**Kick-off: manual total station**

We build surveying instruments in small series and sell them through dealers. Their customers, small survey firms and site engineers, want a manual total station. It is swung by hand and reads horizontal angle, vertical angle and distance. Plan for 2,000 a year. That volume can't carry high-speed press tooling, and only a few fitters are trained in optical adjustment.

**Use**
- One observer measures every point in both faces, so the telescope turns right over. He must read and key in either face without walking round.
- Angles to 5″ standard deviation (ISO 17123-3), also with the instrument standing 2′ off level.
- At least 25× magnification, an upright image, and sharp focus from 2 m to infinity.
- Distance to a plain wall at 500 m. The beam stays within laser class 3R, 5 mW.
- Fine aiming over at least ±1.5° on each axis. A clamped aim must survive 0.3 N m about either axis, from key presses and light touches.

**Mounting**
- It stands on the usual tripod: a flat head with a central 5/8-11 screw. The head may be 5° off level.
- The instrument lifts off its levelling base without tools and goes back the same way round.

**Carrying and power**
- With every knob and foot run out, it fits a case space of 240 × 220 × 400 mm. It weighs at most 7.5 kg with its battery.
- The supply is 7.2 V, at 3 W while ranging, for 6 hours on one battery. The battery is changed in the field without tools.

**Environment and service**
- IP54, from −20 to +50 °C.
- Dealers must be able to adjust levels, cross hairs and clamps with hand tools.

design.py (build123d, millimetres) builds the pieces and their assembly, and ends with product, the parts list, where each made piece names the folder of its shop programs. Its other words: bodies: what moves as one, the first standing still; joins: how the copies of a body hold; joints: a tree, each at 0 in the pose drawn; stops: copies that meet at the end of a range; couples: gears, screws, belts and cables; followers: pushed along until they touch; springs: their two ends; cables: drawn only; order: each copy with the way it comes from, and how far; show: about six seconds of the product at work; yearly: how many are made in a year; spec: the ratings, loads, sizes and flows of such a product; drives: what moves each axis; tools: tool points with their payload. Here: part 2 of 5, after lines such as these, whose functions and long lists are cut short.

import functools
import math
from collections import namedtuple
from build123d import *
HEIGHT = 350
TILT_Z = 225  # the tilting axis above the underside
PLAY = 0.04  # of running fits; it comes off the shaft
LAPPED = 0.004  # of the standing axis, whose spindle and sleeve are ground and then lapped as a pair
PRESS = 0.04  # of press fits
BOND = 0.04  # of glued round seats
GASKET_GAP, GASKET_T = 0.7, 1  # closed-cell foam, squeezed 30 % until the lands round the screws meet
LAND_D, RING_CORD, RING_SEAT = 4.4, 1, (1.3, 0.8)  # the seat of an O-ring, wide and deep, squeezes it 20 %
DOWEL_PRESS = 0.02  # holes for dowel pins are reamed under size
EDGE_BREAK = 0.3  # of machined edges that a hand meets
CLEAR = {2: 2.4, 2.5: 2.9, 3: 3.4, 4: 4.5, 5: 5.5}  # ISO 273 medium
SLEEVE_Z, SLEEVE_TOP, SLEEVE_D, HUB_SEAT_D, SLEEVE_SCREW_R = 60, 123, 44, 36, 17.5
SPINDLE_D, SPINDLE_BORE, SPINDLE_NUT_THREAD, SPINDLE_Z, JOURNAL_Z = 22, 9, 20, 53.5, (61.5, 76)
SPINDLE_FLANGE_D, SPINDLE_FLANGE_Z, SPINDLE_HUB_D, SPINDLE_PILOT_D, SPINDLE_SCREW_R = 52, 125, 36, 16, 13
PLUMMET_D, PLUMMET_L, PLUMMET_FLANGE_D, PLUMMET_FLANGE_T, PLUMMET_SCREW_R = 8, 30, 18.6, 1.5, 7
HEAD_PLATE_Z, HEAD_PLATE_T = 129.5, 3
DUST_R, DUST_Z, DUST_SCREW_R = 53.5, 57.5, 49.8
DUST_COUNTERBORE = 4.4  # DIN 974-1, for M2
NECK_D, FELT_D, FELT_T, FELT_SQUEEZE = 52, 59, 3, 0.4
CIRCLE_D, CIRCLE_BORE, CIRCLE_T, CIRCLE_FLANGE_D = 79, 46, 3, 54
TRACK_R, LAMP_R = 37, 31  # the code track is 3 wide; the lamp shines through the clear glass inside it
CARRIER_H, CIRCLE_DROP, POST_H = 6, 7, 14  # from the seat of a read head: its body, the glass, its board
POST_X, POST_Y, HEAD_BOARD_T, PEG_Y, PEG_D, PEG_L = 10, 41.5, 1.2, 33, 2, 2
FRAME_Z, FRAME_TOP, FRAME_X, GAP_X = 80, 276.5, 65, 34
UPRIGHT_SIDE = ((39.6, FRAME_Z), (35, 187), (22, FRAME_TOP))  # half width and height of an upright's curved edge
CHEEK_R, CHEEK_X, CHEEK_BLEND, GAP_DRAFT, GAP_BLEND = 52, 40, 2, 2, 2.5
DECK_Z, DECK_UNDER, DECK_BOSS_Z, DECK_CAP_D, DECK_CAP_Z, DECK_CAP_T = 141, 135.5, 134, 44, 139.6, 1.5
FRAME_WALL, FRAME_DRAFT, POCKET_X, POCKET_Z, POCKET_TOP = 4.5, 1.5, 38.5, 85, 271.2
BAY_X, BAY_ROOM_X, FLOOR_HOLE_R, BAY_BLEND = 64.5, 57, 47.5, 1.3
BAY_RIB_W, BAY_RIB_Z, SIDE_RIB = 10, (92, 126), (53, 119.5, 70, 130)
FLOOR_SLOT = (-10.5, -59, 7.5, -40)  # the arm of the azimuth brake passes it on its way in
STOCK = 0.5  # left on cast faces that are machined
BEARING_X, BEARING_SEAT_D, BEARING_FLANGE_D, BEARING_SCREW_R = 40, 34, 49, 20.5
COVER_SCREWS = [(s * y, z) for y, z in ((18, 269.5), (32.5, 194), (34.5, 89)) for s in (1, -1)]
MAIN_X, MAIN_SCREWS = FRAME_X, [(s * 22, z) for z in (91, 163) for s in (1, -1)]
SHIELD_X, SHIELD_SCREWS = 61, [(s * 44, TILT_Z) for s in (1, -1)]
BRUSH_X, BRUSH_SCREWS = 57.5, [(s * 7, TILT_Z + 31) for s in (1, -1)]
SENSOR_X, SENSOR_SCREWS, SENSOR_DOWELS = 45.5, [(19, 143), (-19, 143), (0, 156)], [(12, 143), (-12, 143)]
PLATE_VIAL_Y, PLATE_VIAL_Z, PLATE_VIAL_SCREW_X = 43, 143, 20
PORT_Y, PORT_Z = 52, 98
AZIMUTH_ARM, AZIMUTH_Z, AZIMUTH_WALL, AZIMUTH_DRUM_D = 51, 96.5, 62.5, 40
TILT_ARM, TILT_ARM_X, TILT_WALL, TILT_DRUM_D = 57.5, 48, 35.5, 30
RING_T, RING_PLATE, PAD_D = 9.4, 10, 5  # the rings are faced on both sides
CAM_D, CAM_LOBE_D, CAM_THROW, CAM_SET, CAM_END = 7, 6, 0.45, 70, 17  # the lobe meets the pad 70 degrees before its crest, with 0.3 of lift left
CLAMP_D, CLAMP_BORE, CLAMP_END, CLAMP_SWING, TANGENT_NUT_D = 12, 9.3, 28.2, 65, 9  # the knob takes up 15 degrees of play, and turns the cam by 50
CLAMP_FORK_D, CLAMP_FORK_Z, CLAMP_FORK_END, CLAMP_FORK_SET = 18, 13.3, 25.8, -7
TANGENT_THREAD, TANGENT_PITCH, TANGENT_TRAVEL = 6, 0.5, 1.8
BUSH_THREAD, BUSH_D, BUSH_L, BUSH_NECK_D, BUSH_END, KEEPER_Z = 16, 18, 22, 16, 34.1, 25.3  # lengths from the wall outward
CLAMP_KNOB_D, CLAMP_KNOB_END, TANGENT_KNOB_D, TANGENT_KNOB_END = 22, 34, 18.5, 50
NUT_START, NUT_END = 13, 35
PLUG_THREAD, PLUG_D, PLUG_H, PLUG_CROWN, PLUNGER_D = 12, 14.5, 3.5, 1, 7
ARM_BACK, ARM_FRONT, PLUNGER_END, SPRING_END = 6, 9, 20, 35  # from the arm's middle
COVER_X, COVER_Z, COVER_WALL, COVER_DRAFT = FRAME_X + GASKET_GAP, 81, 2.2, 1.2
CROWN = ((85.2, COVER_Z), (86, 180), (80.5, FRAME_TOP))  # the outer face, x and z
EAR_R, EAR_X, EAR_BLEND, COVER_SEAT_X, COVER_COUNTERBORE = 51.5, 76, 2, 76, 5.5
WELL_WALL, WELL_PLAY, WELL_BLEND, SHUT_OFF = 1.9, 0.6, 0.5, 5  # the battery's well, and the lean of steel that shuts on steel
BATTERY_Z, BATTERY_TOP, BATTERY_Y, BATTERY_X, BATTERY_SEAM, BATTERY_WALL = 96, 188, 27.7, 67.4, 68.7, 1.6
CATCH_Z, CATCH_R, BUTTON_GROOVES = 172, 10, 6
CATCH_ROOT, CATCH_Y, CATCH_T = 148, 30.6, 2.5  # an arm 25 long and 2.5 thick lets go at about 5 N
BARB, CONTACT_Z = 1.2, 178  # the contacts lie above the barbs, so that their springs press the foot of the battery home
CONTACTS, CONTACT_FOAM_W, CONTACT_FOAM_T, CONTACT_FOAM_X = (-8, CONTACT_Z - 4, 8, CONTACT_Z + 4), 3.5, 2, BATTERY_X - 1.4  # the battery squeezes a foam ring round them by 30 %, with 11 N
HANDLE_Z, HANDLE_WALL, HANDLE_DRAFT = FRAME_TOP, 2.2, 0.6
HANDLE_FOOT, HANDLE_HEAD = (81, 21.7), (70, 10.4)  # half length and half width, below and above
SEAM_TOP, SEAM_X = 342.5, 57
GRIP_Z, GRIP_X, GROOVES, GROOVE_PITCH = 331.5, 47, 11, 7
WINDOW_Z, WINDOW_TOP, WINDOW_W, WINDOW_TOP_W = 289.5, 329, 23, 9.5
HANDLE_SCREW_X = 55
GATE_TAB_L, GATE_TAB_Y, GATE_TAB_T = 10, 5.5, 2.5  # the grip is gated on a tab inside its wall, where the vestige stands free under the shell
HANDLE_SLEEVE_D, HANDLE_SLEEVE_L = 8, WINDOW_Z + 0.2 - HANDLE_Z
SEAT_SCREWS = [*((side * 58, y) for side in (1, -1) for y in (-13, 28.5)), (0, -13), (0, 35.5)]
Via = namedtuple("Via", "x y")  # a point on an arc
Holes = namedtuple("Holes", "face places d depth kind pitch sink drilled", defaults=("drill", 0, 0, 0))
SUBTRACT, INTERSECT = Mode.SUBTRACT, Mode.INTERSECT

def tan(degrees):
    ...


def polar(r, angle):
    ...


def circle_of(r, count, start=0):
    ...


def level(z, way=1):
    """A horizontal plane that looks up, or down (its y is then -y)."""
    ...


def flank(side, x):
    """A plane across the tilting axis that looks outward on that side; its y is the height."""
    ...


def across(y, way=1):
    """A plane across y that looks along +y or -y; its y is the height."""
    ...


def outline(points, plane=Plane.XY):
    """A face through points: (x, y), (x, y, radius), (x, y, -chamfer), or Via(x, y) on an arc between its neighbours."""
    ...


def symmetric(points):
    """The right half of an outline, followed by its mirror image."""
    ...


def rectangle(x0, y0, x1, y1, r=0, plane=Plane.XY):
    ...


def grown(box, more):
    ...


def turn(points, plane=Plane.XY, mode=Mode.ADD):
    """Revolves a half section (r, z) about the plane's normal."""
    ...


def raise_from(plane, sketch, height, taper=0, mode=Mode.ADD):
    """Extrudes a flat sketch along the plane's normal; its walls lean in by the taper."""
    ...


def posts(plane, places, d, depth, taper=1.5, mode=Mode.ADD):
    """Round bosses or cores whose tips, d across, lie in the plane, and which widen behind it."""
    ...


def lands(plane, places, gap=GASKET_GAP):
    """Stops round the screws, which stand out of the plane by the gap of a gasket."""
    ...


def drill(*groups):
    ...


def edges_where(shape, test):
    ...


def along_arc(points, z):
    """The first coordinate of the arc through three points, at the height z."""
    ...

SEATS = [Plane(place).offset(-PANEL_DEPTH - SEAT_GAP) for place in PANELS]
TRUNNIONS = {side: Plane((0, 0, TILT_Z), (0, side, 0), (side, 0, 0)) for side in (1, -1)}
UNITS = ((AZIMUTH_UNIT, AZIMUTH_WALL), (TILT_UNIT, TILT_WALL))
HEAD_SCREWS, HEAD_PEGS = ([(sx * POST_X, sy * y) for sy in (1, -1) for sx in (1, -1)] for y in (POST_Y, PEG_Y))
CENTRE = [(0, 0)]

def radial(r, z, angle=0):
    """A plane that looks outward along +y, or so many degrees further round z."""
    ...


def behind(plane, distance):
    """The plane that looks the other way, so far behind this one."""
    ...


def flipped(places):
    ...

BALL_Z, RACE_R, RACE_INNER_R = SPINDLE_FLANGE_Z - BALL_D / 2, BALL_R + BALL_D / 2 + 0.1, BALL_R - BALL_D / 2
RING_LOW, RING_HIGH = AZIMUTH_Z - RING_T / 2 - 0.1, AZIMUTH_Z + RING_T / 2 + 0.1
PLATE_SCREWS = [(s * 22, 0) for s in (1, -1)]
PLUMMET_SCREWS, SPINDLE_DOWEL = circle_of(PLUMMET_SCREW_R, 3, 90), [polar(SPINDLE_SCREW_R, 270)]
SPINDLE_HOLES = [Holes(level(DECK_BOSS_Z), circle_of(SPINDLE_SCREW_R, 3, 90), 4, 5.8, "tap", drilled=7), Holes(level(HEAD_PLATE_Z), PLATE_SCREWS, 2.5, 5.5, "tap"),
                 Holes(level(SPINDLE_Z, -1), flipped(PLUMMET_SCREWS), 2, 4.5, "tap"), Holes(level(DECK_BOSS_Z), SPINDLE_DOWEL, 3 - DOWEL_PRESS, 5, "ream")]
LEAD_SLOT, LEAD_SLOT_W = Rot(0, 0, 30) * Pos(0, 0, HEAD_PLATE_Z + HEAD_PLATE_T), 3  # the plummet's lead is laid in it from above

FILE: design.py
def spindle_blank(stock=0):
    r, thread, bore, hub, (low, high) = (SPINDLE_D - LAPPED) / 2 + stock, SPINDLE_NUT_THREAD / 2, SPINDLE_BORE / 2, SPINDLE_HUB_D / 2 - 0.02, JOURNAL_Z
    waist, pilot, neck = SPINDLE_D / 2 - 0.3, SPINDLE_PILOT_D / 2 - 0.02, RACE_INNER_R + stock
    with BuildPart() as spindle:
        turn([(bore, SPINDLE_Z), (thread, SPINDLE_Z, -0.7), (thread, low - 1.5), (thread - 0.8, low - 1.5), (thread - 0.8, low), (r, low, -0.4), (r, high), (waist, high),
              (waist, BALL_Z - 2), (neck, BALL_Z - 2, -0.8), (neck, SPINDLE_FLANGE_Z - stock), (SPINDLE_FLANGE_D / 2, SPINDLE_FLANGE_Z - stock, -0.4),
              (SPINDLE_FLANGE_D / 2, HEAD_PLATE_Z, -0.4), (hub, HEAD_PLATE_Z), (hub, DECK_BOSS_Z, -0.4), (pilot, DECK_BOSS_Z), (pilot, DECK_BOSS_Z + 2.5, -0.5), (bore, DECK_BOSS_Z + 2.5, -0.4)])
    return spindle.part


def make_spindle():
    with BuildPart() as spindle:
        add(spindle_blank())
        raise_from(Plane(LEAD_SLOT), rectangle(0, -LEAD_SLOT_W / 2, SPINDLE_HUB_D, LEAD_SLOT_W / 2), 5, mode=SUBTRACT)
        drill(*SPINDLE_HOLES)
    return spindle.part


PLUMMET_Z = SPINDLE_Z - RING_SEAT[1] - PLUMMET_FLANGE_T


def make_plummet():  # three screws tip its flange on an O-ring, by up to a degree, until the spot stands still
    r, flange, pilot, top = PLUMMET_D / 2, PLUMMET_FLANGE_D / 2, SPINDLE_BORE / 2 - 0.05, PLUMMET_Z + PLUMMET_FLANGE_T
    with BuildPart() as plummet:
        turn([(0, PLUMMET_Z), (flange, PLUMMET_Z, -0.2), (flange, top), (pilot, top), (pilot, SPINDLE_Z + 1), (r, SPINDLE_Z + 1.5), (r, PLUMMET_Z + PLUMMET_L, -0.5), (0, PLUMMET_Z + PLUMMET_L)])
        drill(Holes(level(top), PLUMMET_SCREWS, CLEAR[2], 2))
    return plummet.part


def make_spindle_nut():  # it meets no shoulder: it is run up to the sleeve, turned back by 0.05 and locked
    with BuildPart() as nut:
        turn([(SPINDLE_NUT_THREAD / 2, SPINDLE_Z + 0.5), (12.8, SPINDLE_Z + 0.5, -0.4), (12.8, SLEEVE_Z - 0.05, -0.3), (SPINDLE_NUT_THREAD / 2, SLEEVE_Z - 0.05)])
        raise_from(level(SPINDLE_Z), rectangle(-15, -1.5, 15, 1.5), 2, mode=SUBTRACT)
    return nut.part


AZIMUTH_CIRCLE_Z = HEAD_PLATE_Z - CIRCLE_DROP - CIRCLE_T


def make_azimuth_hub():
    bore, pilot, top = (HUB_SEAT_D + BOND) / 2, (CIRCLE_BORE - 0.1) / 2, AZIMUTH_CIRCLE_Z + CIRCLE_T
    with BuildPart() as hub:
        turn([(bore, RING_HIGH, -0.5), (SLEEVE_D / 2, RING_HIGH, -0.3), (SLEEVE_D / 2, AZIMUTH_CIRCLE_Z - 3), (CIRCLE_FLANGE_D / 2, AZIMUTH_CIRCLE_Z - 3, -0.3), (CIRCLE_FLANGE_D / 2, AZIMUTH_CIRCLE_Z, -0.3),
              (pilot, AZIMUTH_CIRCLE_Z), (pilot, top, -0.4), (bore, top, -0.4)])
    return hub.part


HEAD_PLATE_HOLES = [Holes(level(HEAD_PLATE_T), CENTRE, SPINDLE_HUB_D, 3.5, "seat"), Holes(level(HEAD_PLATE_T), HEAD_SCREWS, 2, 4, "tap"), Holes(level(HEAD_PLATE_T), PLATE_SCREWS, CLEAR[2.5], 3.5, sink=5.6),
                    Holes(level(HEAD_PLATE_T), HEAD_PEGS, PEG_D, 3.5, "ream")]


def head_plate_outline():
    return outline(symmetric([(14, -POST_Y - 3, 2), (14, -27), (27, -9, 5), (27, 9, 5), (14, 27), (14, POST_Y + 3, 2)]))


def make_head_plate():
    with BuildPart() as plate:
        extrude(head_plate_outline(), HEAD_PLATE_T)
        drill(*HEAD_PLATE_HOLES)
    return plate.part


DUST_SCREWS, DUST_SEAT, DUST_TOP, DUST_WALL = circle_of(DUST_SCREW_R, 6, 0), FRAME_Z - 3, FRAME_Z - GASKET_GAP, 2.2


def make_dust_cover():
    wall, hole, lip = DUST_WALL, NECK_D / 2 + 0.6, FELT_D / 2 + 0.05
    with BuildPart() as cover:
        turn([(hole, DUST_Z), (DUST_R - 0.4, DUST_Z, 5.5), (DUST_R, DUST_TOP), (0, DUST_TOP), (0, DUST_Z + wall), (hole + 0.1, DUST_Z + wall)])
        raise_from(level(DUST_TOP, -1), rectangle(*grown(FLOOR_SLOT, 3.3), 5).mirror(Plane.XZ), wall, 3)  # this tongue closes the slot in the floor
        with BuildPart(mode=Mode.PRIVATE) as room:  # the felt ring lies in the lip round the neck
            turn([(0, FRAME_Z + 1), (0, DUST_Z + wall), (lip, DUST_Z + wall), (lip + 0.2, DUST_Z + 6), (lip + wall, DUST_Z + 6), (lip + wall + 0.3, DUST_Z + wall, 1),
                  (DUST_R - wall - 1, DUST_Z + wall, 4), (DUST_R - wall + 0.2, FRAME_Z + 1)])
            posts(level(FRAME_Z + 1), DUST_SCREWS, 7.2, FRAME_Z - DUST_Z + 1, 2.5, SUBTRACT)
        add(room.part, mode=SUBTRACT)
        lands(level(DUST_TOP), DUST_SCREWS)
        posts(level(DUST_SEAT), DUST_SCREWS, DUST_COUNTERBORE, DUST_SEAT - DUST_Z + 1, 1, SUBTRACT)
        posts(level(FRAME_Z + 1), DUST_SCREWS, 2.3, 5, 1, SUBTRACT)
    return cover.part


def dust_gasket_outline():
    with BuildSketch() as outer:
        Circle(DUST_R - 0.1)
        add(rectangle(*grown(FLOOR_SLOT, 3.2), 5))
    return gasket_outline(outer.sketch, Circle(DUST_R - 3.3, mode=Mode.PRIVATE), DUST_SCREWS)


def make_dust_gasket():
    return flat_gasket(dust_gasket_outline())


def felt_ring_outline():  # soaked in grease, it wipes the neck of the sole
    with BuildSketch() as ring:
        Circle(FELT_D / 2)
        Circle(NECK_D / 2 - FELT_SQUEEZE, mode=SUBTRACT)
    return ring.sketch


def make_felt_ring():
    with BuildPart() as ring:
        extrude(felt_ring_outline(), FELT_T)
    return ring.part


def deck_cap_outline():
    with BuildSketch() as cap:
        Circle(DECK_CAP_D / 2)
        add(rectangle(-1.5, -DECK_CAP_D, 1.5, 1.5 - DECK_CAP_D / 2, 0.5), mode=SUBTRACT)  # a blade lifts it here
    return cap.sketch


def make_deck_cap():
    with BuildPart() as cap:
        extrude(deck_cap_outline(), DECK_CAP_T)
    return cap.part


# ================================================================ angle encoders
def make_circle():
    with BuildPart() as circle:
        turn([(CIRCLE_BORE / 2, 0), (CIRCLE_D / 2, 0, -0.2), (CIRCLE_D / 2, CIRCLE_T, -0.2), (CIRCLE_BORE / 2, CIRCLE_T)])
    return circle.part


HEAD_POSTS, FOLD_R, FOLD_W, FOLD_H = HEAD_SCREWS[:2], (TRACK_R + LAMP_R) / 2, 10, 4.2
FOLD_L = TRACK_R - LAMP_R + FOLD_H + 0.2


def make_head_carrier():
    """The axis is at the origin and the seat at z = 0. The light crosses clear glass, is folded outward by the prism in the trough, and comes back through the code alone. Two pegs locate it."""
    trough = (-FOLD_W / 2, -FOLD_R - FOLD_L / 2, FOLD_W / 2, -FOLD_R + FOLD_L / 2)
    with BuildPart() as carrier:
        raise_from(level(0), outline(symmetric([(13.5, LAMP_R - 3.6, 2), (13.5, POST_Y + 2.8, 2.5)])), CARRIER_H, 1)
        posts(level(POST_H), HEAD_POSTS, 4.6, POST_H - CARRIER_H + 1, 1)
        posts(level(-PEG_L + 0.4, -1), flipped(HEAD_PEGS[:2]), PEG_D + 2 * PRESS, PEG_L, 0)
        posts(level(-PEG_L, -1), flipped(HEAD_PEGS[:2]), PEG_D + 2 * PRESS - 0.8, 0.4, 45)
        for box in (grown(trough, 0.2), (-6, -POST_Y - 1.2, 6, -POST_Y + 0.5), *((side * 6.9, -FOLD_R - 3.5, side * 11.8, -LAMP_R + 1.8) for side in (1, -1))):
            raise_from(level(CARRIER_H + 1, -1), rectangle(*box, 0.3), FOLD_H + 1, 1, SUBTRACT)
        posts(level(POST_H + 1), HEAD_POSTS, 2.2, POST_H + 2, 0.5, SUBTRACT)
    return carrier.part


def make_fold_prism():
    with BuildPart() as prism:
        section = symmetric([(FOLD_L / 2 - FOLD_H, CARRIER_H - FOLD_H), (FOLD_L / 2, CARRIER_H)])
        raise_from(flank(1, -FOLD_W / 2), outline([(FOLD_R + y, z) for y, z in section]), FOLD_W)
    return prism.part


def board_outline(shape, holes, d):
    with BuildSketch() as board:
        add(shape)
        with Locations(*holes):
            Circle(d / 2, mode=SUBTRACT)
    return board.sketch


def head_board_outline():
    return board_outline(outline(symmetric([(13.5, LAMP_R - 3, 1), (13.5, POST_Y + 2.8, 2.5)])), HEAD_POSTS, 2.2)


def make_head_board():
    with BuildPart() as board:
        extrude(head_board_outline(), HEAD_BOARD_T)
    return board.part


# ================================================================ clamps and tangent screws, along z from the middle of the arm
def brake_ring_outline(drum, arm, stock=0):
    with BuildSketch() as ring:
        Circle(drum / 2 + 6.5)
        add(outline([(-4.5, -arm + 7), (-ARM_FRONT, -arm + 7, 1.5), (-ARM_FRONT, -arm - 6.5, 1.5), (ARM_BACK, -arm - 6.5, 1.5), (ARM_BACK, -arm + 7, 1), (4.5, -arm + 9), (7, 0), (-7, 0)]))
        Circle(drum / 2 - stock, mode=SUBTRACT)
    return ring.sketch


def brake_ring_holes(drum, arm):
    return [Holes(level(RING_T), CENTRE, drum, RING_T + 0.5, "seat", sink=drum + 0.8),
            Holes(Plane((0, -arm - 6.5, RING_T / 2), (1, 0, 0), (0, -1, 0)), CENTRE, PAD_D, arm + 8 - drum / 2),
            Holes(Plane((-ARM_FRONT, -arm, RING_T / 2), (0, 1, 0), (-1, 0, 0)), CENTRE, CAM_D, ARM_FRONT + 3, "ream")]


def brake_ring(drum, arm):
    with BuildPart() as ring:
        extrude(brake_ring_outline(drum, arm), RING_T)
        drill(*brake_ring_holes(drum, arm))
    return ring.part


def make_azimuth_brake_ring():
    return brake_ring(AZIMUTH_DRUM_D, AZIMUTH_ARM)


def make_tilt_brake_ring():
    return brake_ring(TILT_DRUM_D, TILT_ARM)


CAM_LOBE = polar(CAM_THROW, CAM_SET)
PAD_START = CAM_LOBE[0] + CAM_LOBE_D / 2


def brake_pad(drum, arm):  # the cam drives it against the drum
    r, end = PAD_D / 2 - 0.05, arm - (drum - PLAY) / 2
    with BuildPart() as pad:
        turn([(0, PAD_START), (r, PAD_START, -0.4), (r, end, -0.4), (0, end)])
    return pad.part


def make_azimuth_pad():
    return brake_pad(AZIMUTH_DRUM_D, AZIMUTH_ARM)


def make_tilt_pad():
    return brake_pad(TILT_DRUM_D, TILT_ARM)


CAM_TIP, CAM_TONGUE, CAM_TONGUE_Z = 2.7, 5, ARM_FRONT + 2


def clamp_cam_blank():
    r = (CAM_D - PLAY) / 2
    with BuildPart() as cam:
        turn([(0, -CAM_TIP), (r, -CAM_TIP), (r, ARM_FRONT), (5.5, ARM_FRONT), (5.5, CAM_END, -0.4), (0, CAM_END)])
    return cam.part


def make_clamp_cam():
    with BuildPart() as cam:
        add(clamp_cam_blank())
        with BuildSketch(level(CAM_TIP)):
            Circle(CAM_D)
            with Locations(CAM_LOBE):
                Circle(CAM_LOBE_D / 2, mode=SUBTRACT)
        extrude(amount=-2 * CAM_TIP, mode=SUBTRACT)
        for side in (1, -1):  # the tongue that the clamp fork turns
            raise_from(level(CAM_TONGUE_Z), rectangle(-7, side * CAM_TONGUE / 2, 7, side * 7), 7, mode=SUBTRACT)
    return cam.part


FORK_GAP, FORK_DEPTH = CAM_TONGUE + 1.4, 6  # the tongue swings 0.6 aside with the arm, and still turns freely
CLAMP_START = CLAMP_FORK_Z + FORK_DEPTH + 1
CLAMP_FORK_HOLE = Holes(radial(CLAMP_FORK_D / 2, (CLAMP_START + CLAMP_FORK_END) / 2, 135), CENTRE, 3, 4.5, "tap")


def clamp_fork_blank():
    r, seat, hole = CLAMP_FORK_D / 2, CLAMP_D / 2, 2.75
    with BuildPart() as fork:
        turn([(hole, CLAMP_FORK_Z), (r, CLAMP_FORK_Z, -0.4), (r, CLAMP_FORK_END, -0.4), (seat, CLAMP_FORK_END, -0.5), (seat, CLAMP_START), (hole, CLAMP_START)])
    return fork.part


def make_clamp_fork():
    """Wherever the thread of the bush has stopped, the knob is held 65 degrees short of open, the fork is turned until the pad touches, and its screw is tightened."""
    with BuildPart() as fork:
        add(clamp_fork_blank())
        raise_from(level(CLAMP_FORK_Z), rectangle(-CLAMP_FORK_D, -FORK_GAP / 2, CLAMP_FORK_D, FORK_GAP / 2), FORK_DEPTH, mode=SUBTRACT)
        drill(CLAMP_FORK_HOLE)
    return fork.part


def clamp_sleeve_hole(wall):  # for the tip of the keeper screw
    return Holes(radial(CLAMP_D / 2, wall + KEEPER_Z), CENTRE, 3.1, 3)


def clamp_sleeve(wall):  # it joins knob and fork, and passes clear round the tangent nut
    r, bore, end = (CLAMP_D - PLAY) / 2, CLAMP_BORE / 2, wall + CLAMP_END
    with BuildPart() as sleeve:
        turn([(bore, CLAMP_START, -0.2), (r, CLAMP_START, -0.4), (r, end, -0.4), (bore, end, -0.2)])
        drill(clamp_sleeve_hole(wall))
    return sleeve.part


def make_azimuth_clamp_sleeve():
    return clamp_sleeve(AZIMUTH_WALL)


def make_tilt_clamp_sleeve():
    return clamp_sleeve(TILT_WALL)


BUSH_HOLE = Holes(radial(BUSH_D / 2, BUSH_L - 5, 180), CENTRE, 2.5, 1.5)  # for a hook spanner
CLAMP_KNOB_HOLE = Holes(radial(CLAMP_KNOB_D / 2, KEEPER_Z), CENTRE, 3, 4.5, "tap")
TANGENT_KNOB_HOLE = Holes(radial(TANGENT_KNOB_D / 2, NUT_END + 6), CENTRE, 3, 8, "tap")
TANGENT_SEAT, TIP_SEAT = NUT_END + TANGENT_TRAVEL, 9.5


KEEPER_W, KEEPER_L = 3.6, 6
KEEPER_FLOOR = CLAMP_D / 2 * math.cos(math.radians((CLAMP_SWING + CAM_SET) / 2) + math.asin(3 / CLAMP_D))
KEEPER_SLOT = Rot(0, 0, 90 + (CLAMP_SWING - CAM_SET) / 2)  # the keeper screw swings in it; it stops the open knob, and leaves the cam free up to its crest


def knob_bush_blank():
    r, neck, bore = BUSH_THREAD / 2, BUSH_NECK_D / 2 - 0.05, CLAMP_D / 2
    with BuildPart() as bush:
        turn([(bore, -6.5, -0.3), (r, -6.5, -0.7), (r, -1.5), (r - 0.8, -1.5), (r - 0.8, 0), (BUSH_D / 2, 0), (BUSH_D / 2, BUSH_L, -0.4), (neck, BUSH_L), (neck, BUSH_END, -0.3), (bore, BUSH_END, -0.3)])
    return bush.part


def make_knob_bush():  # this and the four pieces after it are measured from the frame's wall
    with BuildPart() as bush:
        add(knob_bush_blank())
        raise_from(Plane(KEEPER_SLOT).offset(KEEPER_Z - KEEPER_W / 2), rectangle(KEEPER_FLOOR, -BUSH_D, BUSH_D, BUSH_D), KEEPER_W, mode=SUBTRACT)
        drill(BUSH_HOLE)
    return bush.part


def make_tangent_nut():  # its head is pressed into the bush, and so is one with the frame; its flange keeps the clamp knob on
    r, head, flange, shoulder = TANGENT_NUT_D / 2, (CLAMP_D + PRESS) / 2, BUSH_NECK_D / 2 + 1, CLAMP_END + 0.3
    with BuildPart() as nut:
        turn([(3.25, NUT_START), (r, NUT_START, -0.3), (r, shoulder), (head, shoulder, -0.3), (head, BUSH_END), (flange, BUSH_END), (flange, NUT_END, -0.2),
              (TANGENT_THREAD / 2, NUT_END), (TANGENT_THREAD / 2, NUT_START + 9), (3.25, NUT_START + 9)])
    return nut.part


TIP_HOLE = Holes(level(3, -1), CENTRE, 4 - DOWEL_PRESS, TIP_SEAT - 3, "ream")


def make_tangent_screw():  # its collar and its knob end the travel
    r, collar = TANGENT_THREAD / 2, NUT_START - TANGENT_TRAVEL
    with BuildPart() as screw:
        turn([(0, 3), (4.2, 3, -0.3), (4.2, collar), (r, collar), (r, TANGENT_SEAT, -0.3), (2.48, TANGENT_SEAT), (2.48, TANGENT_SEAT + 8, -0.4), (0, TANGENT_SEAT + 8)])
        drill(TIP_HOLE)
    return screw.part


def make_clamp_knob():
    r, bore, start = CLAMP_KNOB_D / 2, BUSH_NECK_D / 2, BUSH_L + 0.1
    with BuildPart() as knob:
        turn([(bore, start, -0.3), (r, start, -0.8), (r, CLAMP_KNOB_END, -0.8), (bore, CLAMP_KNOB_END, -0.3)])
        drill(CLAMP_KNOB_HOLE)
    return knob.part


TANGENT_KNOB_BORE = Holes(level(TANGENT_SEAT, -1), CENTRE, 5, 8.5, "ream")


def make_tangent_knob():
    r = TANGENT_KNOB_D / 2
    with BuildPart() as knob:
        turn([(0, TANGENT_SEAT), (r, TANGENT_SEAT, -0.6), (r, TANGENT_KNOB_END - 1.6), (r - 1.6, TANGENT_KNOB_END), (0, TANGENT_KNOB_END)])
        drill(TANGENT_KNOB_BORE, TANGENT_KNOB_HOLE)
    return knob.part

HOUSING_START = ARM_BACK + 3.5


def plug_holes(wall):
    return [Holes(level(HOUSING_START, -1), CENTRE, PLUNGER_D, SPRING_END - HOUSING_START, "seat"), Holes(level(wall + PLUG_H), [(0, 4.5), (0, -4.5)], 1.5, 2.2)]


def plunger_housing(wall):
    r, top = PLUG_THREAD / 2, wall + PLUG_H
    with BuildPart() as housing:
        turn([(0, HOUSING_START), (r - 0.7, HOUSING_START, -0.4), (r - 0.7, wall - 7), (r, wall - 6.3), (r, wall - 1.5), (r - 0.8, wall - 1.5), (r - 0.8, wall), (PLUG_D / 2, wall), (PLUG_D / 2, top - PLUG_CROWN),
              (1, top), (0, top)])
        drill(*plug_holes(wall))
    return housing.part


def make_azimuth_plunger_housing():
    return plunger_housing(AZIMUTH_WALL)


def make_tilt_plunger_housing():
    return plunger_housing(TILT_WALL)


def make_plunger():
    r = (PLUNGER_D - 0.06) / 2
    with BuildPart() as plunger:
        turn([(0, ARM_BACK), (0.8, ARM_BACK), (r, ARM_BACK + 1.5), (r, PLUNGER_END, -0.3), (0, PLUNGER_END)])
    return plunger.part


SPRING_D, SPRING_WIRE, SPRING_FREE = 6.5, 0.7, 24


def make_plunger_spring():  # 24 free, 15 fitted
    with BuildPart() as spring:
        turn([(SPRING_D / 2 - SPRING_WIRE, 0), (SPRING_D / 2, 0), (SPRING_D / 2, SPRING_END - PLUNGER_END), (SPRING_D / 2 - SPRING_WIRE, SPRING_END - PLUNGER_END)])
    return spring.part


# ================================================================ frame
def upright_outline(inset, bottom, top, corner):
    middle = UPRIGHT_SIDE[1]
    low, high = (along_arc(UPRIGHT_SIDE, z) - inset for z in (bottom, top))
    return outline(symmetric([(low, bottom, corner), Via(middle[0] - inset, middle[1]), (high, top)]))


RIBS = (146, MAIN_SCREWS[-1][1])  # they brace the upright behind the main board


def cheek_section(inset, end):
    return [(0, CHEEK_X - 4 + inset), (CHEEK_R - 14 - inset, CHEEK_X - 4 + inset), (CHEEK_R - inset - 0.6 * bool(inset), CHEEK_X + inset, 2), (CHEEK_R - inset, end), (0, end)]


def ceiling_at(x):
    return POCKET_TOP - 0.1 - (FRAME_X + 2 - x) * tan(FRAME_DRAFT)


@functools.cache
def upright_pocket(side):
    """The hollow of one upright, as its slide forms it, without the bosses."""
    with BuildPart() as pocket:
        raise_from(flank(-side, -FRAME_X - 1), upright_outline(FRAME_WALL, POCKET_Z, POCKET_TOP, 5), FRAME_X + 1 - POCKET_X, FRAME_DRAFT)
        turn(cheek_section(FRAME_WALL, FRAME_X + 1), TRUNNIONS[side])
        ceiling = [(POCKET_X - 2, ceiling_at(POCKET_X - 2)), (FRAME_X + 2, ceiling_at(FRAME_X + 2)), (FRAME_X + 2, 290), (POCKET_X - 2, 290)]
        raise_from(across(60, -1), outline([(side * x, z) for x, z in ceiling]), 120, mode=SUBTRACT)
    return pocket.part


@functools.cache
def bay_room():
    """The room under the deck, which the two die halves form through the panel bays. They leave a rib on floor, roof and each side, whose ends take screws of the panels."""
    with BuildPart() as room:
        reach, grow = 80, 80 * tan(FRAME_DRAFT)
        x, low, high = BAY_ROOM_X + grow, POCKET_Z + 0.5 - grow, DECK_UNDER + grow
        for way in (1, -1):
            raise_from(across(-way * reach, way), outline(symmetric([(x, low, -9), (x, high, 3)])), reach, FRAME_DRAFT)
        for way in (1, -1):
            for z0, z1 in ((FRAME_Z - 5, BAY_RIB_Z[0]), (BAY_RIB_Z[1], DECK_Z + 5)):
                raise_from(across(0, way), rectangle(-BAY_RIB_W / 2, z0, BAY_RIB_W / 2, z1, 3.5), reach, FRAME_DRAFT, SUBTRACT)
            for rib in (rectangle(*SIDE_RIB, 3.5), rectangle(*SIDE_RIB, 3.5).mirror(Plane.YZ)):
                raise_from(across(0, way), rib, reach, FRAME_DRAFT, SUBTRACT)
    return room.part


def bearing_core(side):
    with BuildPart() as core:
        turn([(0, GAP_X - 1), (BEARING_SEAT_D / 2 - 0.8, GAP_X - 1), (BEARING_SEAT_D / 2 - 0.35, BEARING_X + 1), (0, BEARING_X + 1)], TRUNNIONS[side])
    return core.part


def corner_cores():
    """They take the lumps out of the four lower corners of the bay."""
    with BuildPart() as cores:
        for x in (-57.5, 57.5):
            for y in (-46, 46):
                raise_from(level(FRAME_Z - 1), rectangle(x - 3.4, y - 10, x + 3.4, y + 10, 2.5), 7.2, 4)
    return cores.part


def slot_core():
    with BuildPart() as core:
        raise_from(level(FRAME_Z - 1), rectangle(*FLOOR_SLOT, 2), BAY_RIB_Z[0] - FRAME_Z + 2, 2)
    return core.part


PLATE_VIAL_SCREWS = [(s * PLATE_VIAL_SCREW_X, PLATE_VIAL_Y) for s in (1, -1)]


def on_side(p):
    return abs(abs(p.Y) - along_arc(UPRIGHT_SIDE, p.Z)) < 0.01


def bay_box():
    with BuildPart() as box:
        for way in (1, -1):
            raise_from(across(0, way), outline(symmetric([(BAY_X, FRAME_Z - 10), (BAY_X, DECK_Z, 7)])), 76, FRAME_DRAFT)
    return box.part


def bay_shoulders():
    """The box between the panels blends into the edges of the uprights."""
    with BuildPart() as shoulders:
        raise_from(flank(1, -FRAME_X), upright_outline(0, FRAME_Z, FRAME_TOP + 3, 9), 2 * FRAME_X)
        add(bay_box())
        raise_from(across(60, -1), rectangle(-70, FRAME_Z + 10, 70, DECK_Z + 2), 120, mode=INTERSECT)
        fillet(edges_where(shoulders.part, lambda p: on_side(p) and abs(p.X) < BAY_X and p.Z < DECK_Z), BAY_BLEND)
        for way in (1, -1):
            raise_from(across(way * 60, -way), rectangle(-GAP_X - 3.5, FRAME_Z, GAP_X + 3.5, DECK_Z + 5), 60, FRAME_DRAFT, SUBTRACT)
    return shoulders.part


@functools.cache
def frame_casting():
    depth = FRAME_X - POCKET_X + 1
    with BuildPart() as frame:
        raise_from(flank(1, -FRAME_X), upright_outline(0, FRAME_Z, FRAME_TOP + 3, 9), 2 * FRAME_X)
        reach, grow = 45, 45 * tan(GAP_DRAFT)
        for way in (1, -1):
            gap = outline(symmetric([(GAP_X + grow, DECK_Z - 1 - grow, 8.5), (GAP_X + grow, 300)]))
            raise_from(across(-way * reach, way), gap, reach, GAP_DRAFT, SUBTRACT)
        fillet(edges_where(frame.part, lambda p: abs(p.X) < 45 and p.Z > 130 and on_side(p)), GAP_BLEND)
        for side in (1, -1):
            turn(cheek_section(0, FRAME_X), TRUNNIONS[side])
        fillet(edges_where(frame.part, lambda p: p.Z < TILT_Z and on_side(p) and abs(math.hypot(p.Y, p.Z - TILT_Z) - CHEEK_R) < 0.01), CHEEK_BLEND)
        roof = outline([(-40, FRAME_TOP + 0.1), (0, FRAME_TOP + 1.1), (40, FRAME_TOP + 0.1), (40, 300), (-40, 300)])
        raise_from(flank(1, -70), roof, 140, mode=SUBTRACT)

        # the box between the two panel seats
        add(bay_box())
        add(bay_shoulders())
        split(bisect_by=level(FRAME_Z))
        for seat in SEATS:
            raise_from(seat, rectangle(-80, -60, 80, 50), 40, mode=SUBTRACT)

        # pockets of the uprights, with their bosses
        for side in (1, -1):
            add(upright_pocket(side), mode=SUBTRACT)
            posts(flank(side, FRAME_X), COVER_SCREWS, 7.4, depth)
            posts(flank(side, BEARING_X + STOCK), [(0, TILT_Z)], BEARING_FLANGE_D + 1, 3, 5)
            add(bearing_core(side), mode=SUBTRACT)
        posts(flank(1, BEARING_X + STOCK), [(y, TILT_Z + z) for y, z in HEAD_SCREWS + HEAD_PEGS], 7.4, 3, 5)
        for y, z in MAIN_SCREWS[:2]:
            raise_from(flank(1, MAIN_X - depth), rectangle(y - 3.8, POCKET_Z - 3, y + 3.8, z + 3.8, 3), depth, FRAME_DRAFT)
        posts(flank(1, MAIN_X), MAIN_SCREWS[2:], 5.5, depth)
        for y, z in SHIELD_SCREWS:
            raise_from(flank(1, CHEEK_X + 1.5), rectangle(y - math.copysign(3.8, y), z - 3.6, y + math.copysign(7, y), z + 3.6, 2.5), SHIELD_X - CHEEK_X - 1.5, 1)
        posts(flank(-1, BRUSH_X), BRUSH_SCREWS, 5.5, BRUSH_X - POCKET_X + 1)
        posts(flank(-1, SENSOR_X + STOCK), SENSOR_SCREWS, 7.4, SENSOR_X - POCKET_X + 1.5, 2)
        posts(flank(-1, SENSOR_X + STOCK), SENSOR_DOWELS, 7.4, SENSOR_X - POCKET_X + 1.5, 2)
        for z in RIBS:
            raise_from(flank(1, POCKET_X - 0.5), rectangle(-34, z - 1.9, 34, z + 1.9), 12, FRAME_DRAFT)
        for way in (1, -1):  # the wall is thicker where the tangent unit and the plunger screw in, and backs the gasket behind the catches
            y0, y1 = sorted((way * (TILT_WALL - 5.5), way * (TILT_WALL - 0.5)))
            raise_from(flank(-1, POCKET_X - 0.5), rectangle(y0, TILT_Z - TILT_ARM - 11, y1, TILT_Z - TILT_ARM + 11.5, 1.5), FRAME_X - POCKET_X + 0.5, FRAME_DRAFT)
        add(bay_room(), mode=SUBTRACT)

        # floor opening, boss of the spindle, seats of the deck cap and the plate vial
        turn([(0, FRAME_Z - 1), (FLOOR_HOLE_R + 0.3, FRAME_Z - 1), (FLOOR_HOLE_R - 0.1, POCKET_Z + 2), (FLOOR_HOLE_R - 1.3, DECK_UNDER - 0.5), (0, DECK_UNDER - 0.5)], mode=SUBTRACT)
        add([corner_cores(), slot_core()], mode=SUBTRACT)
        posts(level(DECK_BOSS_Z - STOCK, -1), CENTRE, SPINDLE_HUB_D + 1, 4.5, 10)
        turn([(0, DECK_CAP_Z), (DECK_CAP_D / 2 + 0.2, DECK_CAP_Z), (DECK_CAP_D / 2 + 0.4, DECK_Z + 1), (0, DECK_Z + 1)], mode=SUBTRACT)
        posts(level(DECK_CAP_Z - 2.4, -1), flipped(circle_of(SPINDLE_SCREW_R, 3, 90)), 8.2, 3, 5, SUBTRACT)
        turn([(0, DECK_BOSS_Z - 1), (SPINDLE_PILOT_D / 2 - 0.4, DECK_BOSS_Z - 1), (SPINDLE_PILOT_D / 2 - 0.8, DECK_Z), (0, DECK_Z)], mode=SUBTRACT)
        raise_from(level(DECK_Z - 2.5), rectangle(-25.5, PLATE_VIAL_Y - 6.5, 25.5, PLATE_VIAL_Y + 6.5, 3), 2.5, 10)
        posts(level(PLATE_VIAL_Z), PLATE_VIAL_SCREWS, 6.5, PLATE_VIAL_Z - DECK_Z + 0.5, 5)
    return frame.part


def unit_holes(unit, wall):
    knob, plug = unit.offset(wall), behind(unit, wall)
    return [Holes(knob, CENTRE, BUSH_D + 0.5, 0, "seat"), Holes(knob, CENTRE, BUSH_THREAD, 10, "tap", 1),
            Holes(plug, CENTRE, PLUG_D + 0.5, 0, "seat"), Holes(plug, CENTRE, PLUG_THREAD, 10, "tap", 1)]


PORT = Plane((-AZIMUTH_WALL, PORT_Y, PORT_Z), (0, 1, 0), (-1, 0, 0))
BEARING_SCREWS = [polar(BEARING_SCREW_R, angle) for angle in (45, 135, 215, 325)]  # a sleeve goes in only with its V below
FRAME_HOLES = [
    *(Holes(TRUNNIONS[s].offset(BEARING_X), CENTRE, BEARING_FLANGE_D + 4, 0, "seat") for s in (1, -1)),
    Holes(TRUNNIONS[1].offset(BEARING_X), HEAD_SCREWS + HEAD_PEGS, 8, 0, "seat"),
    Holes(flank(-1, SENSOR_X), SENSOR_SCREWS + SENSOR_DOWELS, 8, 0, "seat"),
    *(Holes(TRUNNIONS[s].offset(BEARING_X), CENTRE, BEARING_SEAT_D, 7, "seat", sink=BEARING_SEAT_D + 0.8) for s in (1, -1)),
    *unit_holes(*UNITS[0]), *unit_holes(*UNITS[1]),
    Holes(PORT, CENTRE, 14, 0, "seat"), Holes(PORT, CENTRE, 10, 9, "tap", 0.75),
    Holes(level(DECK_BOSS_Z, -1), CENTRE, SPINDLE_HUB_D + 3, 0, "seat"), Holes(level(DECK_BOSS_Z, -1), CENTRE, SPINDLE_PILOT_D, 7, "seat", sink=SPINDLE_PILOT_D + 0.8),
    Holes(level(FRAME_TOP), [(s * HANDLE_SCREW_X, 0) for s in (1, -1)], 5, 8, "tap"),
    *(Holes(flank(s, FRAME_X), COVER_SCREWS, 2.5, 6.5, "tap") for s in (1, -1)),
    Holes(flank(1, MAIN_X), MAIN_SCREWS, 2.5, 5.5, "tap"),
]
FRAME_JIG_HOLES = [
    *(Holes(TRUNNIONS[s].offset(BEARING_X), BEARING_SCREWS, 3, 7, "tap") for s in (1, -1)),
    Holes(TRUNNIONS[1].offset(BEARING_X), HEAD_SCREWS, 2, 3.4, "tap"),
    Holes(TRUNNIONS[1].offset(BEARING_X), HEAD_PEGS, PEG_D, PEG_L + 1.3, "bottom"),
    Holes(flank(1, SHIELD_X), SHIELD_SCREWS, 2, 5.5, "tap"),
    Holes(flank(-1, BRUSH_X), BRUSH_SCREWS, 2, 6, "tap"),
    Holes(flank(-1, SENSOR_X), SENSOR_SCREWS, 3, 6, "tap"),
    Holes(flank(-1, SENSOR_X), SENSOR_DOWELS, 2 - DOWEL_PRESS, 5.2, "bottom"),
    *(Holes(seat, SEAT_SCREWS[:-1], 2.5, 6.5, "tap") for seat in SEATS),
    *(Holes(seat, SEAT_SCREWS[-1:], 2.5, 8.5, "tap") for seat in SEATS),
    Holes(level(FRAME_Z, -1), circle_of(DUST_SCREW_R, 6, 0), 2, 7, "tap"),
    Holes(level(DECK_CAP_Z - 2.4), circle_of(SPINDLE_SCREW_R, 3, 90), CLEAR[4], 5),
    Holes(level(DECK_CAP_Z), SPINDLE_DOWEL, 3.1, 6.5),
    Holes(level(PLATE_VIAL_Z), PLATE_VIAL_SCREWS, 2.5, 4, "tap"),
]


def handle_seat(side):
    """The faced top of one upright."""
    y = UPRIGHT_SIDE[-1][0]
    corner = GAP_X + y * tan(GAP_DRAFT)
    return outline([(side * x, *rest) for x, *rest in ((GAP_X, 0), (corner, -y, GAP_BLEND), (FRAME_X, -y), (FRAME_X, y), (corner, y, GAP_BLEND))], level(FRAME_TOP))


def make_frame():
    with BuildPart() as frame:
        add(frame_casting())
        split(bisect_by=level(FRAME_TOP), keep=Keep.BOTTOM)
        chamfer([edge for face in frame.faces().group_by(Axis.Z)[-1] for edge in face.edges()], EDGE_BREAK)
        drill(*FRAME_HOLES, *FRAME_JIG_HOLES)
    return frame.part


# ================================================================ side covers and battery
def crown(inset):
    """All that lies inside the curved outer face of a side cover."""
    (x0, z0), (x1, z1), (x2, z2) = ((along_arc(CROWN, z) - inset, z) for z in (70, 180, 290))
    with BuildPart() as solid:
        raise_from(across(60, -1), outline([(50, z0), (x0, z0), Via(x1, z1), (x2, z2), (50, z2)]), 120)
    return solid.part


@functools.cache
def cover_body(inset):
    """A side cover as a solid; with an inset, the room inside it."""
    start = COVER_X - bool(inset)
    with BuildPart() as body:
        raise_from(flank(1, start), upright_outline(inset, COVER_Z + inset, FRAME_TOP - inset, 9 - inset), 24, COVER_DRAFT)
        fillet(edges_where(body.part, lambda p: p.Z > FRAME_TOP - inset - 1 and abs(p.Y) > 15), max(2.5 - inset, 0.6))
        add(crown(inset), mode=INTERSECT)
        fillet(edges_where(body.part, lambda p: p.X > 75), max(2.2 - inset, 0.4))
        with BuildPart(mode=Mode.PRIVATE) as ear:
            turn([(0, start), (EAR_R - inset, start), (EAR_R - inset - 0.5, EAR_X - inset, max(2.8 - inset, 0.6)), (0, EAR_X - inset + 1.5)], TRUNNIONS[1])
            split(bisect_by=level(FRAME_TOP - inset - 1.5), keep=Keep.BOTTOM)
        add(ear.part)
        if not inset:
            on_side = lambda p: abs(abs(p.Y) - along_arc(UPRIGHT_SIDE, p.Z) + (p.X - COVER_X) * tan(COVER_DRAFT)) < 0.08
            fillet(edges_where(body.part, lambda p: EAR_X - 4 < p.X < EAR_X + 2 and abs(p.Z - TILT_Z) < EAR_R - 2.5 and on_side(p)), EAR_BLEND)
    return body.part


@functools.cache
def cover_shell():
    with BuildPart() as cover:
        add(cover_body(0))
        with BuildPart(mode=Mode.PRIVATE) as room:
            add(cover_body(COVER_WALL))
            posts(flank(-1, -COVER_X), COVER_SCREWS, 7, COVER_SEAT_X - COVER_X - 1.8, 1, SUBTRACT)
            webs = [(1.06 * y, TILT_Z + 1.06 * (z - TILT_Z)) for y, z in COVER_SCREWS[2:4]]  # they tie the middle bosses to the wall
            posts(flank(-1, -COVER_X), webs, 4.5, COVER_SEAT_X - COVER_X - 1.8, 1, SUBTRACT)
            posts(flank(-1, -COVER_SEAT_X + 2), COVER_SCREWS, 8.4, 14, 1, SUBTRACT)
        add(room.part, mode=SUBTRACT)
        lands(flank(-1, -COVER_X), COVER_SCREWS)
        posts(flank(-1, -COVER_SEAT_X), COVER_SCREWS, COVER_COUNTERBORE, 12, 1, SUBTRACT)
        notch = COVER_COUNTERBORE / 2 + 0.3
        for y, z in COVER_SCREWS[2:4]:  # the middle screws lie in open notches
            raise_from(flank(-1, -90), rectangle(-y - 8 * (y > 0), z - notch, -y + 8 * (y < 0), z + notch), 90 - COVER_SEAT_X, 1, SUBTRACT)
        posts(flank(-1, -COVER_X + 1), COVER_SCREWS, CLEAR[2.5], 13, 0.6, SUBTRACT)
        for y0, y1 in ((-13, -5), (-0.7, 0.7), (5, 13)):  # the mark of the tilting axis
            raise_from(flank(1, along_arc(CROWN, TILT_Z) - 0.4), rectangle(y0, TILT_Z - 0.6, y1, TILT_Z + 0.6, 0.5), 2, mode=SUBTRACT)
    return cover.part


def make_side_cover():
    with BuildPart() as cover:
        add(cover_shell())
        for z, w, h in ((238, 44, 10.5), (97, 38, 9)):  # seats of the labels
            with BuildPart(mode=Mode.PRIVATE) as seat:
                raise_from(flank(1, 80), rectangle(-w / 2, z - h / 2, w / 2, z + h / 2, 1), 10)
                add(crown(0.3), mode=SUBTRACT)
            add(seat.part, mode=SUBTRACT)
    return cover.part


def battery_outline(grow):
    """The battery with its two catches, seen along the tilting axis."""
    body, wing = BATTERY_Y + grow, CATCH_Y + CATCH_T + grow
    return outline(symmetric([(body, BATTERY_Z - grow, 3 + grow), (body, CATCH_ROOT - 4 - grow, -0.5), (wing, CATCH_ROOT - 4 - grow, -0.5), (wing, CATCH_Z + CATCH_R + grow + 0.5, 1),
                              (body, CATCH_Z + CATCH_R + grow + 0.5, 1), (body, BATTERY_TOP + grow, 3 + grow / 4)]))


def button_outline(grow):
    x, r = along_arc(CROWN, CATCH_Z) - 2, CATCH_R + grow
    return outline([(x + 5, CATCH_Z - r), (x + 5, CATCH_Z + r), (x - 1, CATCH_Z + r), Via(x - 10 - grow, CATCH_Z), (x - 1, CATCH_Z - r)])


def catch_window(way):
    """The barb of a catch holds behind its edge. The three sides that stand in the well lean, for there the core shuts on the cavity."""
    start, ledge, inner, outer = COVER_X - 1, BATTERY_SEAM + 1.7, CATCH_Y + CATCH_T - 1, CATCH_Y + CATCH_T + BARB + 0.25
    lean, side = ((ledge - start) * tan(angle) for angle in (SHUT_OFF, 0.6))
    with BuildPart() as window:
        loft([rectangle(way * (inner - lean), CATCH_Z - 4 - lean, way * (outer + side), CATCH_Z + 4 + lean, plane=flank(1, start)),
              rectangle(way * inner, CATCH_Z - 4, way * outer, CATCH_Z + 4, plane=flank(1, ledge))])
    return window.part


def battery_well():
    """The block in which the battery lies, blended into the cover's face and, beside the catches, into its walls."""
    grow = WELL_PLAY + WELL_WALL
    side, low, high = BATTERY_Y + grow, CATCH_ROOT - 4 - grow, CATCH_Z + CATCH_R + 0.5 + grow
    wall, skin = along_arc(UPRIGHT_SIDE, low) - COVER_WALL, COVER_WALL - 0.05
    plan = [(side, BATTERY_Z - grow, 3 + grow), (side, low, 2), (wall, low, 2), (wall, low - 4, 1), (42, low - 4, 1), (42, high, 1), (side, high, 1.5), (side, BATTERY_TOP + grow, 3 + grow / 4)]
    with BuildPart() as well:
        raise_from(flank(-1, -88), rectangle(-45, BATTERY_Z - grow - 1.4, 45, BATTERY_TOP + grow + 1.4), 10)
        add(crown(skin), mode=SUBTRACT)
        raise_from(flank(-1, -88), outline(symmetric(plan)), 88 - COVER_X, 0.7)
        fillet(edges_where(well.part, lambda p: abs(p.X + skin - along_arc(CROWN, p.Z)) < 0.01 and abs(p.Y) < 44), 1.2)
        posts(flank(-1, -COVER_SEAT_X), COVER_SCREWS, COVER_COUNTERBORE + 1, 13, 0, SUBTRACT)
        add(crown(COVER_WALL / 2), mode=INTERSECT)
        raise_from(flank(1, COVER_X - 1), upright_outline(COVER_WALL / 2, COVER_Z, FRAME_TOP, 0), 24, COVER_DRAFT, INTERSECT)
    return well.part


def make_battery_cover():
    """Built on the +x side, like the other cover, and turned round."""
    floor = BATTERY_X - 0.2
    with BuildPart() as cover:
        add(cover_shell())
        add(battery_well())
        with BuildPart(mode=Mode.PRIVATE) as pocket:
            raise_from(flank(-1, -88), battery_outline(WELL_PLAY), 88 - floor, 0.7)
            fillet(pocket.faces().sort_by(Axis.X)[0].edges(), WELL_BLEND)
        add(pocket.part, mode=SUBTRACT)
        raise_from(across(60, -1), button_outline(0.4), 120, mode=SUBTRACT)
        add([catch_window(1), catch_window(-1)], mode=SUBTRACT)
        raise_from(flank(-1, -COVER_X), rectangle(*grown(CONTACTS, CONTACT_FOAM_W + 2), 4), 1.3, 3)  # it backs the seat of the foam ring
        raise_from(flank(1, CONTACT_FOAM_X), rectangle(*grown(CONTACTS, CONTACT_FOAM_W + 0.4), 3), 2, mode=SUBTRACT)
        raise_from(flank(1, COVER_X - 2), rectangle(*CONTACTS, 1), 4, mode=SUBTRACT)
    return cover.part


def contact_gasket_outline():
    return rectangle(*grown(CONTACTS, CONTACT_FOAM_W), 3) - rectangle(*grown(CONTACTS, 0.3), 1)


def make_contact_gasket():
    return flat_gasket(contact_gasket_outline(), CONTACT_FOAM_T)


def make_battery_case():
    seam = BATTERY_SEAM
    with BuildPart() as case:
        raise_from(flank(1, seam), rectangle(-BATTERY_Y, BATTERY_Z, BATTERY_Y, BATTERY_TOP, 3), 20, 0.6)
        for way in (1, -1):  # each catch is a spring arm with a barb and a ribbed button
            arm = [(BATTERY_Y - 1, CATCH_ROOT - 4), (CATCH_Y + CATCH_T, CATCH_ROOT - 4, 2), (CATCH_Y + CATCH_T, CATCH_Z + CATCH_R), (CATCH_Y, CATCH_Z + CATCH_R),
                   (CATCH_Y, CATCH_ROOT - 1, 0.8), (BATTERY_Y - 1, CATCH_ROOT - 1)]
            raise_from(flank(1, seam), outline([(way * p[0], *p[1:]) for p in arm]), 20, 0.6)
            barb = [(seam, CATCH_Y + 0.5), (seam, CATCH_Y + CATCH_T), (seam + 1.4, CATCH_Y + CATCH_T + BARB), (seam + 1.7, CATCH_Y + CATCH_T + BARB), (seam + 1.7, CATCH_Y + 0.5)]
            raise_from(level(CATCH_Z - 3.5), outline([(x, way * y) for x, y in barb]), 7)
            face = along_arc(UPRIGHT_SIDE, CATCH_Z) - 0.6
            raise_from(across(way * (CATCH_Y + 0.8), way), button_outline(-0.1) if way < 0 else button_outline(-0.1).mirror(Plane.YZ), face - CATCH_Y - 0.8, 1)
            for x in (75.5 + 1.6 * k for k in range(BUTTON_GROOVES)):
                raise_from(level(CATCH_Z - 12), rectangle(x, way * face - 0.4, x + 0.7, way * face + 0.4), 24, mode=SUBTRACT)
        add(crown(0), mode=INTERSECT)
        with BuildPart(mode=Mode.PRIVATE) as room:
            raise_from(flank(1, seam - 1), rectangle(-BATTERY_Y + BATTERY_WALL, BATTERY_Z + BATTERY_WALL, BATTERY_Y - BATTERY_WALL, BATTERY_TOP - BATTERY_WALL, 1.5), 20, 0.6)
            add(crown(1.8), mode=INTERSECT)
            fillet(room.faces().sort_by(Axis.X)[-1].edges(), 0.9)
        add(room.part, mode=SUBTRACT)
    return case.part


def make_battery_lid():
    with BuildPart() as lid:
        raise_from(flank(1, BATTERY_X), rectangle(-BATTERY_Y, BATTERY_Z, BATTERY_Y, BATTERY_TOP, 3), BATTERY_SEAM - BATTERY_X)
        inner = BATTERY_WALL + 0.15
        for z0, z1 in ((BATTERY_Z + inner, BATTERY_Z + inner + 1), (BATTERY_TOP - inner - 1, BATTERY_TOP - inner)):  # tongues that locate it
            raise_from(flank(1, BATTERY_SEAM), rectangle(-20, z0, 20, z1), 1.5)
        raise_from(flank(1, BATTERY_X - 1), rectangle(*CONTACTS, 1), 4, mode=SUBTRACT)
        posts(flank(1, BATTERY_SEAM + 1), [(0, (BATTERY_Z + BATTERY_TOP) / 2)], 1.5, 4, 0, SUBTRACT)  # it lets out the gas of an abused cell, through a membrane that keeps water out
    return lid.part


# ================================================================ handle
def handle_section(inset):
    """The handle seen from its end; with an inset, what lies under its skin."""
    y0, y1, drop = HANDLE_FOOT[1], HANDLE_HEAD[1], 3 * bool(inset)
    lean = (y0 - y1) / (HEIGHT - HANDLE_Z)
    return outline(symmetric([(y0 - inset + drop * lean, HANDLE_Z - drop), (y1 - inset + inset * lean, HEIGHT - inset, 7.5 - inset)]))


@functools.cache
def handle_body(inset):
    """The handle as a solid block with rounded top and ends."""
    x0, x1 = HANDLE_FOOT[0], HANDLE_HEAD[0]
    lean = (x0 - x1) / (HEIGHT - HANDLE_Z)
    with BuildPart() as body:
        raise_from(flank(1, -90), handle_section(inset), 180)
        raise_from(across(30, -1), outline(symmetric([(x0 - inset + 5 * lean, HANDLE_Z - 5), (x1 - inset - 5 * lean, HEIGHT + 5)])), 60, mode=INTERSECT)
        ends = [f for f in body.faces() if abs(f.normal_at().X) > 0.9]
        fillet([e for f in ends for e in f.edges() if e.center().Z > HANDLE_Z + 1], 4.5 - inset)
    return body.part


def seam_block(inset, reach=30):
    """All that lies inside the seam between grip and shell."""
    lean = (COVER_X - SEAM_X) / (SEAM_TOP - HANDLE_Z)
    with BuildPart() as block:
        raise_from(across(reach, -1), outline(symmetric([(COVER_X - inset + 5 * lean, HANDLE_Z - 5), (SEAM_X - inset, SEAM_TOP - inset, 3 - inset)])), 2 * reach)
    return block.part


def window_outline(grow):
    return outline(symmetric([(WINDOW_W / 2 + grow, WINDOW_Z - grow, 2 + grow), (WINDOW_TOP_W / 2 + grow, WINDOW_TOP + grow, 1.5 + grow)]))


def handle_window(grow, side, end=110):
    """The tunnel through one leg; it widens outward."""
    with BuildPart() as tunnel:
        raise_from(flank(-side, -end), window_outline(grow + (end - 70) * tan(HANDLE_DRAFT)), end - 40, HANDLE_DRAFT)
    return tunnel.part


def arch(inset, rise=0):
    """Takes the opening for the hand out of the part in work."""
    reach, grow = 25, 25 * tan(1.5)
    side = [(GRIP_X + 8.5 + inset + grow, HANDLE_Z - 6), (GRIP_X + inset + grow, GRIP_Z + inset + grow, 6 + inset + grow)]
    points = side + [(0, GRIP_Z + inset + grow + rise)] * bool(rise) + symmetric(side)[2:]
    for way in (1, -1):
        raise_from(across(-way * reach, way), outline(points), reach, 1.5, SUBTRACT)


def handle_feet(inset):
    """The two ramps that stand on the uprights, wider than the handle."""
    with BuildPart() as feet:
        for way in (1, -1):
            for side in (1, -1):
                foot = [(GAP_X + 1.6 * inset, HANDLE_Z - 4), (64, HANDLE_Z - 4), (64, HANDLE_Z + 19.5 - inset), (GAP_X + 1.6 * inset, HANDLE_Z + 5 - 0.4 * inset)]
                raise_from(across(0, way), outline([(side * x, z) for x, z in foot]), 24, 1.5)
    return feet.part


@functools.cache
def grip_body(inset):
    """The arch with its two feet as a solid."""
    with BuildPart() as grip:
        add(handle_body(inset))
        arch(inset)
        rims = [e for e in edges_where(grip.part, lambda p: abs(p.X) < 62 and abs(p.Y) > 5 and p.Z < GRIP_Z + 4) if e.center().Z > HANDLE_Z + 1]
        fillet(rims, 5 - inset)
        with BuildPart(mode=Mode.PRIVATE) as feet:
            add(handle_feet(inset) & handle_body(inset))
            ramps = [f for f in feet.faces() if 0.7 < f.normal_at().Z < 0.95 and f.area > 50]
            fillet([e for f in ramps for e in f.edges() if abs(e.center().Y) > 15 and e.length > 20], 3 - inset)
        add(feet.part)
        split(bisect_by=level(HANDLE_Z + inset))
    return grip.part


def grip_hollow():
    """Two slides form it, one from each end."""
    with BuildPart() as taper:
        for side in (1, -1):
            raise_from(flank(-side, -80), handle_section(HANDLE_WALL) - rectangle(-30, 0, 30, HANDLE_Z + HANDLE_WALL - 0.3), 80, HANDLE_DRAFT)
    with BuildPart() as hollow:
        add(taper.part)
        arch(HANDLE_WALL + 0.3, 0.6)
        for side in (1, -1):  # the corners behind the grooves are filled
            for way in (1, -1):
                corner = [(5, GRIP_Z + 1), (14, GRIP_Z + 1), (14, GRIP_Z + 9.5)]
                raise_from(flank(side, 0), outline([(way * y, z) for y, z in corner]), GRIP_X - 4, HANDLE_DRAFT, SUBTRACT)
            raise_from(flank(side, 0), rectangle(side * GATE_TAB_Y, SEAM_TOP - GATE_TAB_T, side * 14, HEIGHT), GATE_TAB_L / 2, 2, SUBTRACT)
        add(handle_feet(HANDLE_WALL + 0.4) & taper.part)
    return hollow.part


@functools.cache
def grip_moulding():
    with BuildPart() as grip:
        add(grip_body(0))
        add(seam_block(0.1), mode=INTERSECT)
        add(grip_hollow(), mode=SUBTRACT)
        for side in (1, -1):
            with BuildPart(mode=Mode.PRIVATE) as tunnel:  # it reaches out to the shell, and stands on two ribs
                raise_from(flank(side, 42), window_outline(1.8), 38, HANDLE_DRAFT)
                for y in (-5.3, 5.3):
                    raise_from(flank(side, 36), rectangle(y - 1.2, HANDLE_Z + 1, y + 1.2, WINDOW_Z - 1), 28, HANDLE_DRAFT)
                add(grip_body(0.8), mode=INTERSECT)
                add(handle_body(HANDLE_WALL + 0.15), mode=INTERSECT)
            add(tunnel.part)
            add(handle_window(0, side), mode=SUBTRACT)
        with BuildPart(mode=Mode.PRIVATE) as groove:
            half = [(16, GRIP_Z - 2), (16, GRIP_Z + 3.7), (10.9, GRIP_Z + 3.6), Via(9.5, GRIP_Z + 2), (6.5, GRIP_Z + 1)]
            raise_from(flank(1, -1.5), outline(half + [(0, GRIP_Z + 0.8)] + symmetric(half)[5:]), 3)
            raise_from(level(GRIP_Z - 3), outline(symmetric([(0.95, -17), (0.7, 0), (0.95, 17)])), 8, mode=INTERSECT)
        with GridLocations(GROOVE_PITCH, 0, GROOVES, 1):
            add(groove.part, mode=SUBTRACT)
    return grip.part


GRIP_HOLES = Holes(level(HANDLE_Z, -1), [(s * HANDLE_SCREW_X, 0) for s in (1, -1)], HANDLE_SLEEVE_D, WINDOW_Z - HANDLE_Z + 1)
DRIVER_HOLES = Holes(level(WINDOW_TOP + 2), GRIP_HOLES.places, 6.5, 4)  # a straight driver passes the roof of each tunnel, before the shell is put on


def make_handle_grip():
    with BuildPart() as grip:
        add(grip_moulding())
        drill(GRIP_HOLES, DRIVER_HOLES)
    return grip.part


def make_handle_sleeve():  # knurled and pressed into the grip; the screw clamps it on the frame, so that the plastic bears only the weight
    r, bore = HANDLE_SLEEVE_D / 2 + PRESS, CLEAR[5] / 2
    with BuildPart() as sleeve:
        turn([(bore, 0), (r, 0, -0.2), (r, HANDLE_SLEEVE_L, -0.3), (bore, HANDLE_SLEEVE_L)])
    return sleeve.part


def make_handle_shell():
    with BuildPart() as shell:
        add(handle_body(0))
        add(seam_block(0), mode=SUBTRACT)
        add(handle_body(HANDLE_WALL), mode=SUBTRACT)
        for side in (1, -1):
            add(handle_window(0, side), mode=SUBTRACT)
        posts(level(HEIGHT - 0.4, -1), CENTRE, 1.5, 1, 0, SUBTRACT)  # the mark of the standing axis
    return shell.part
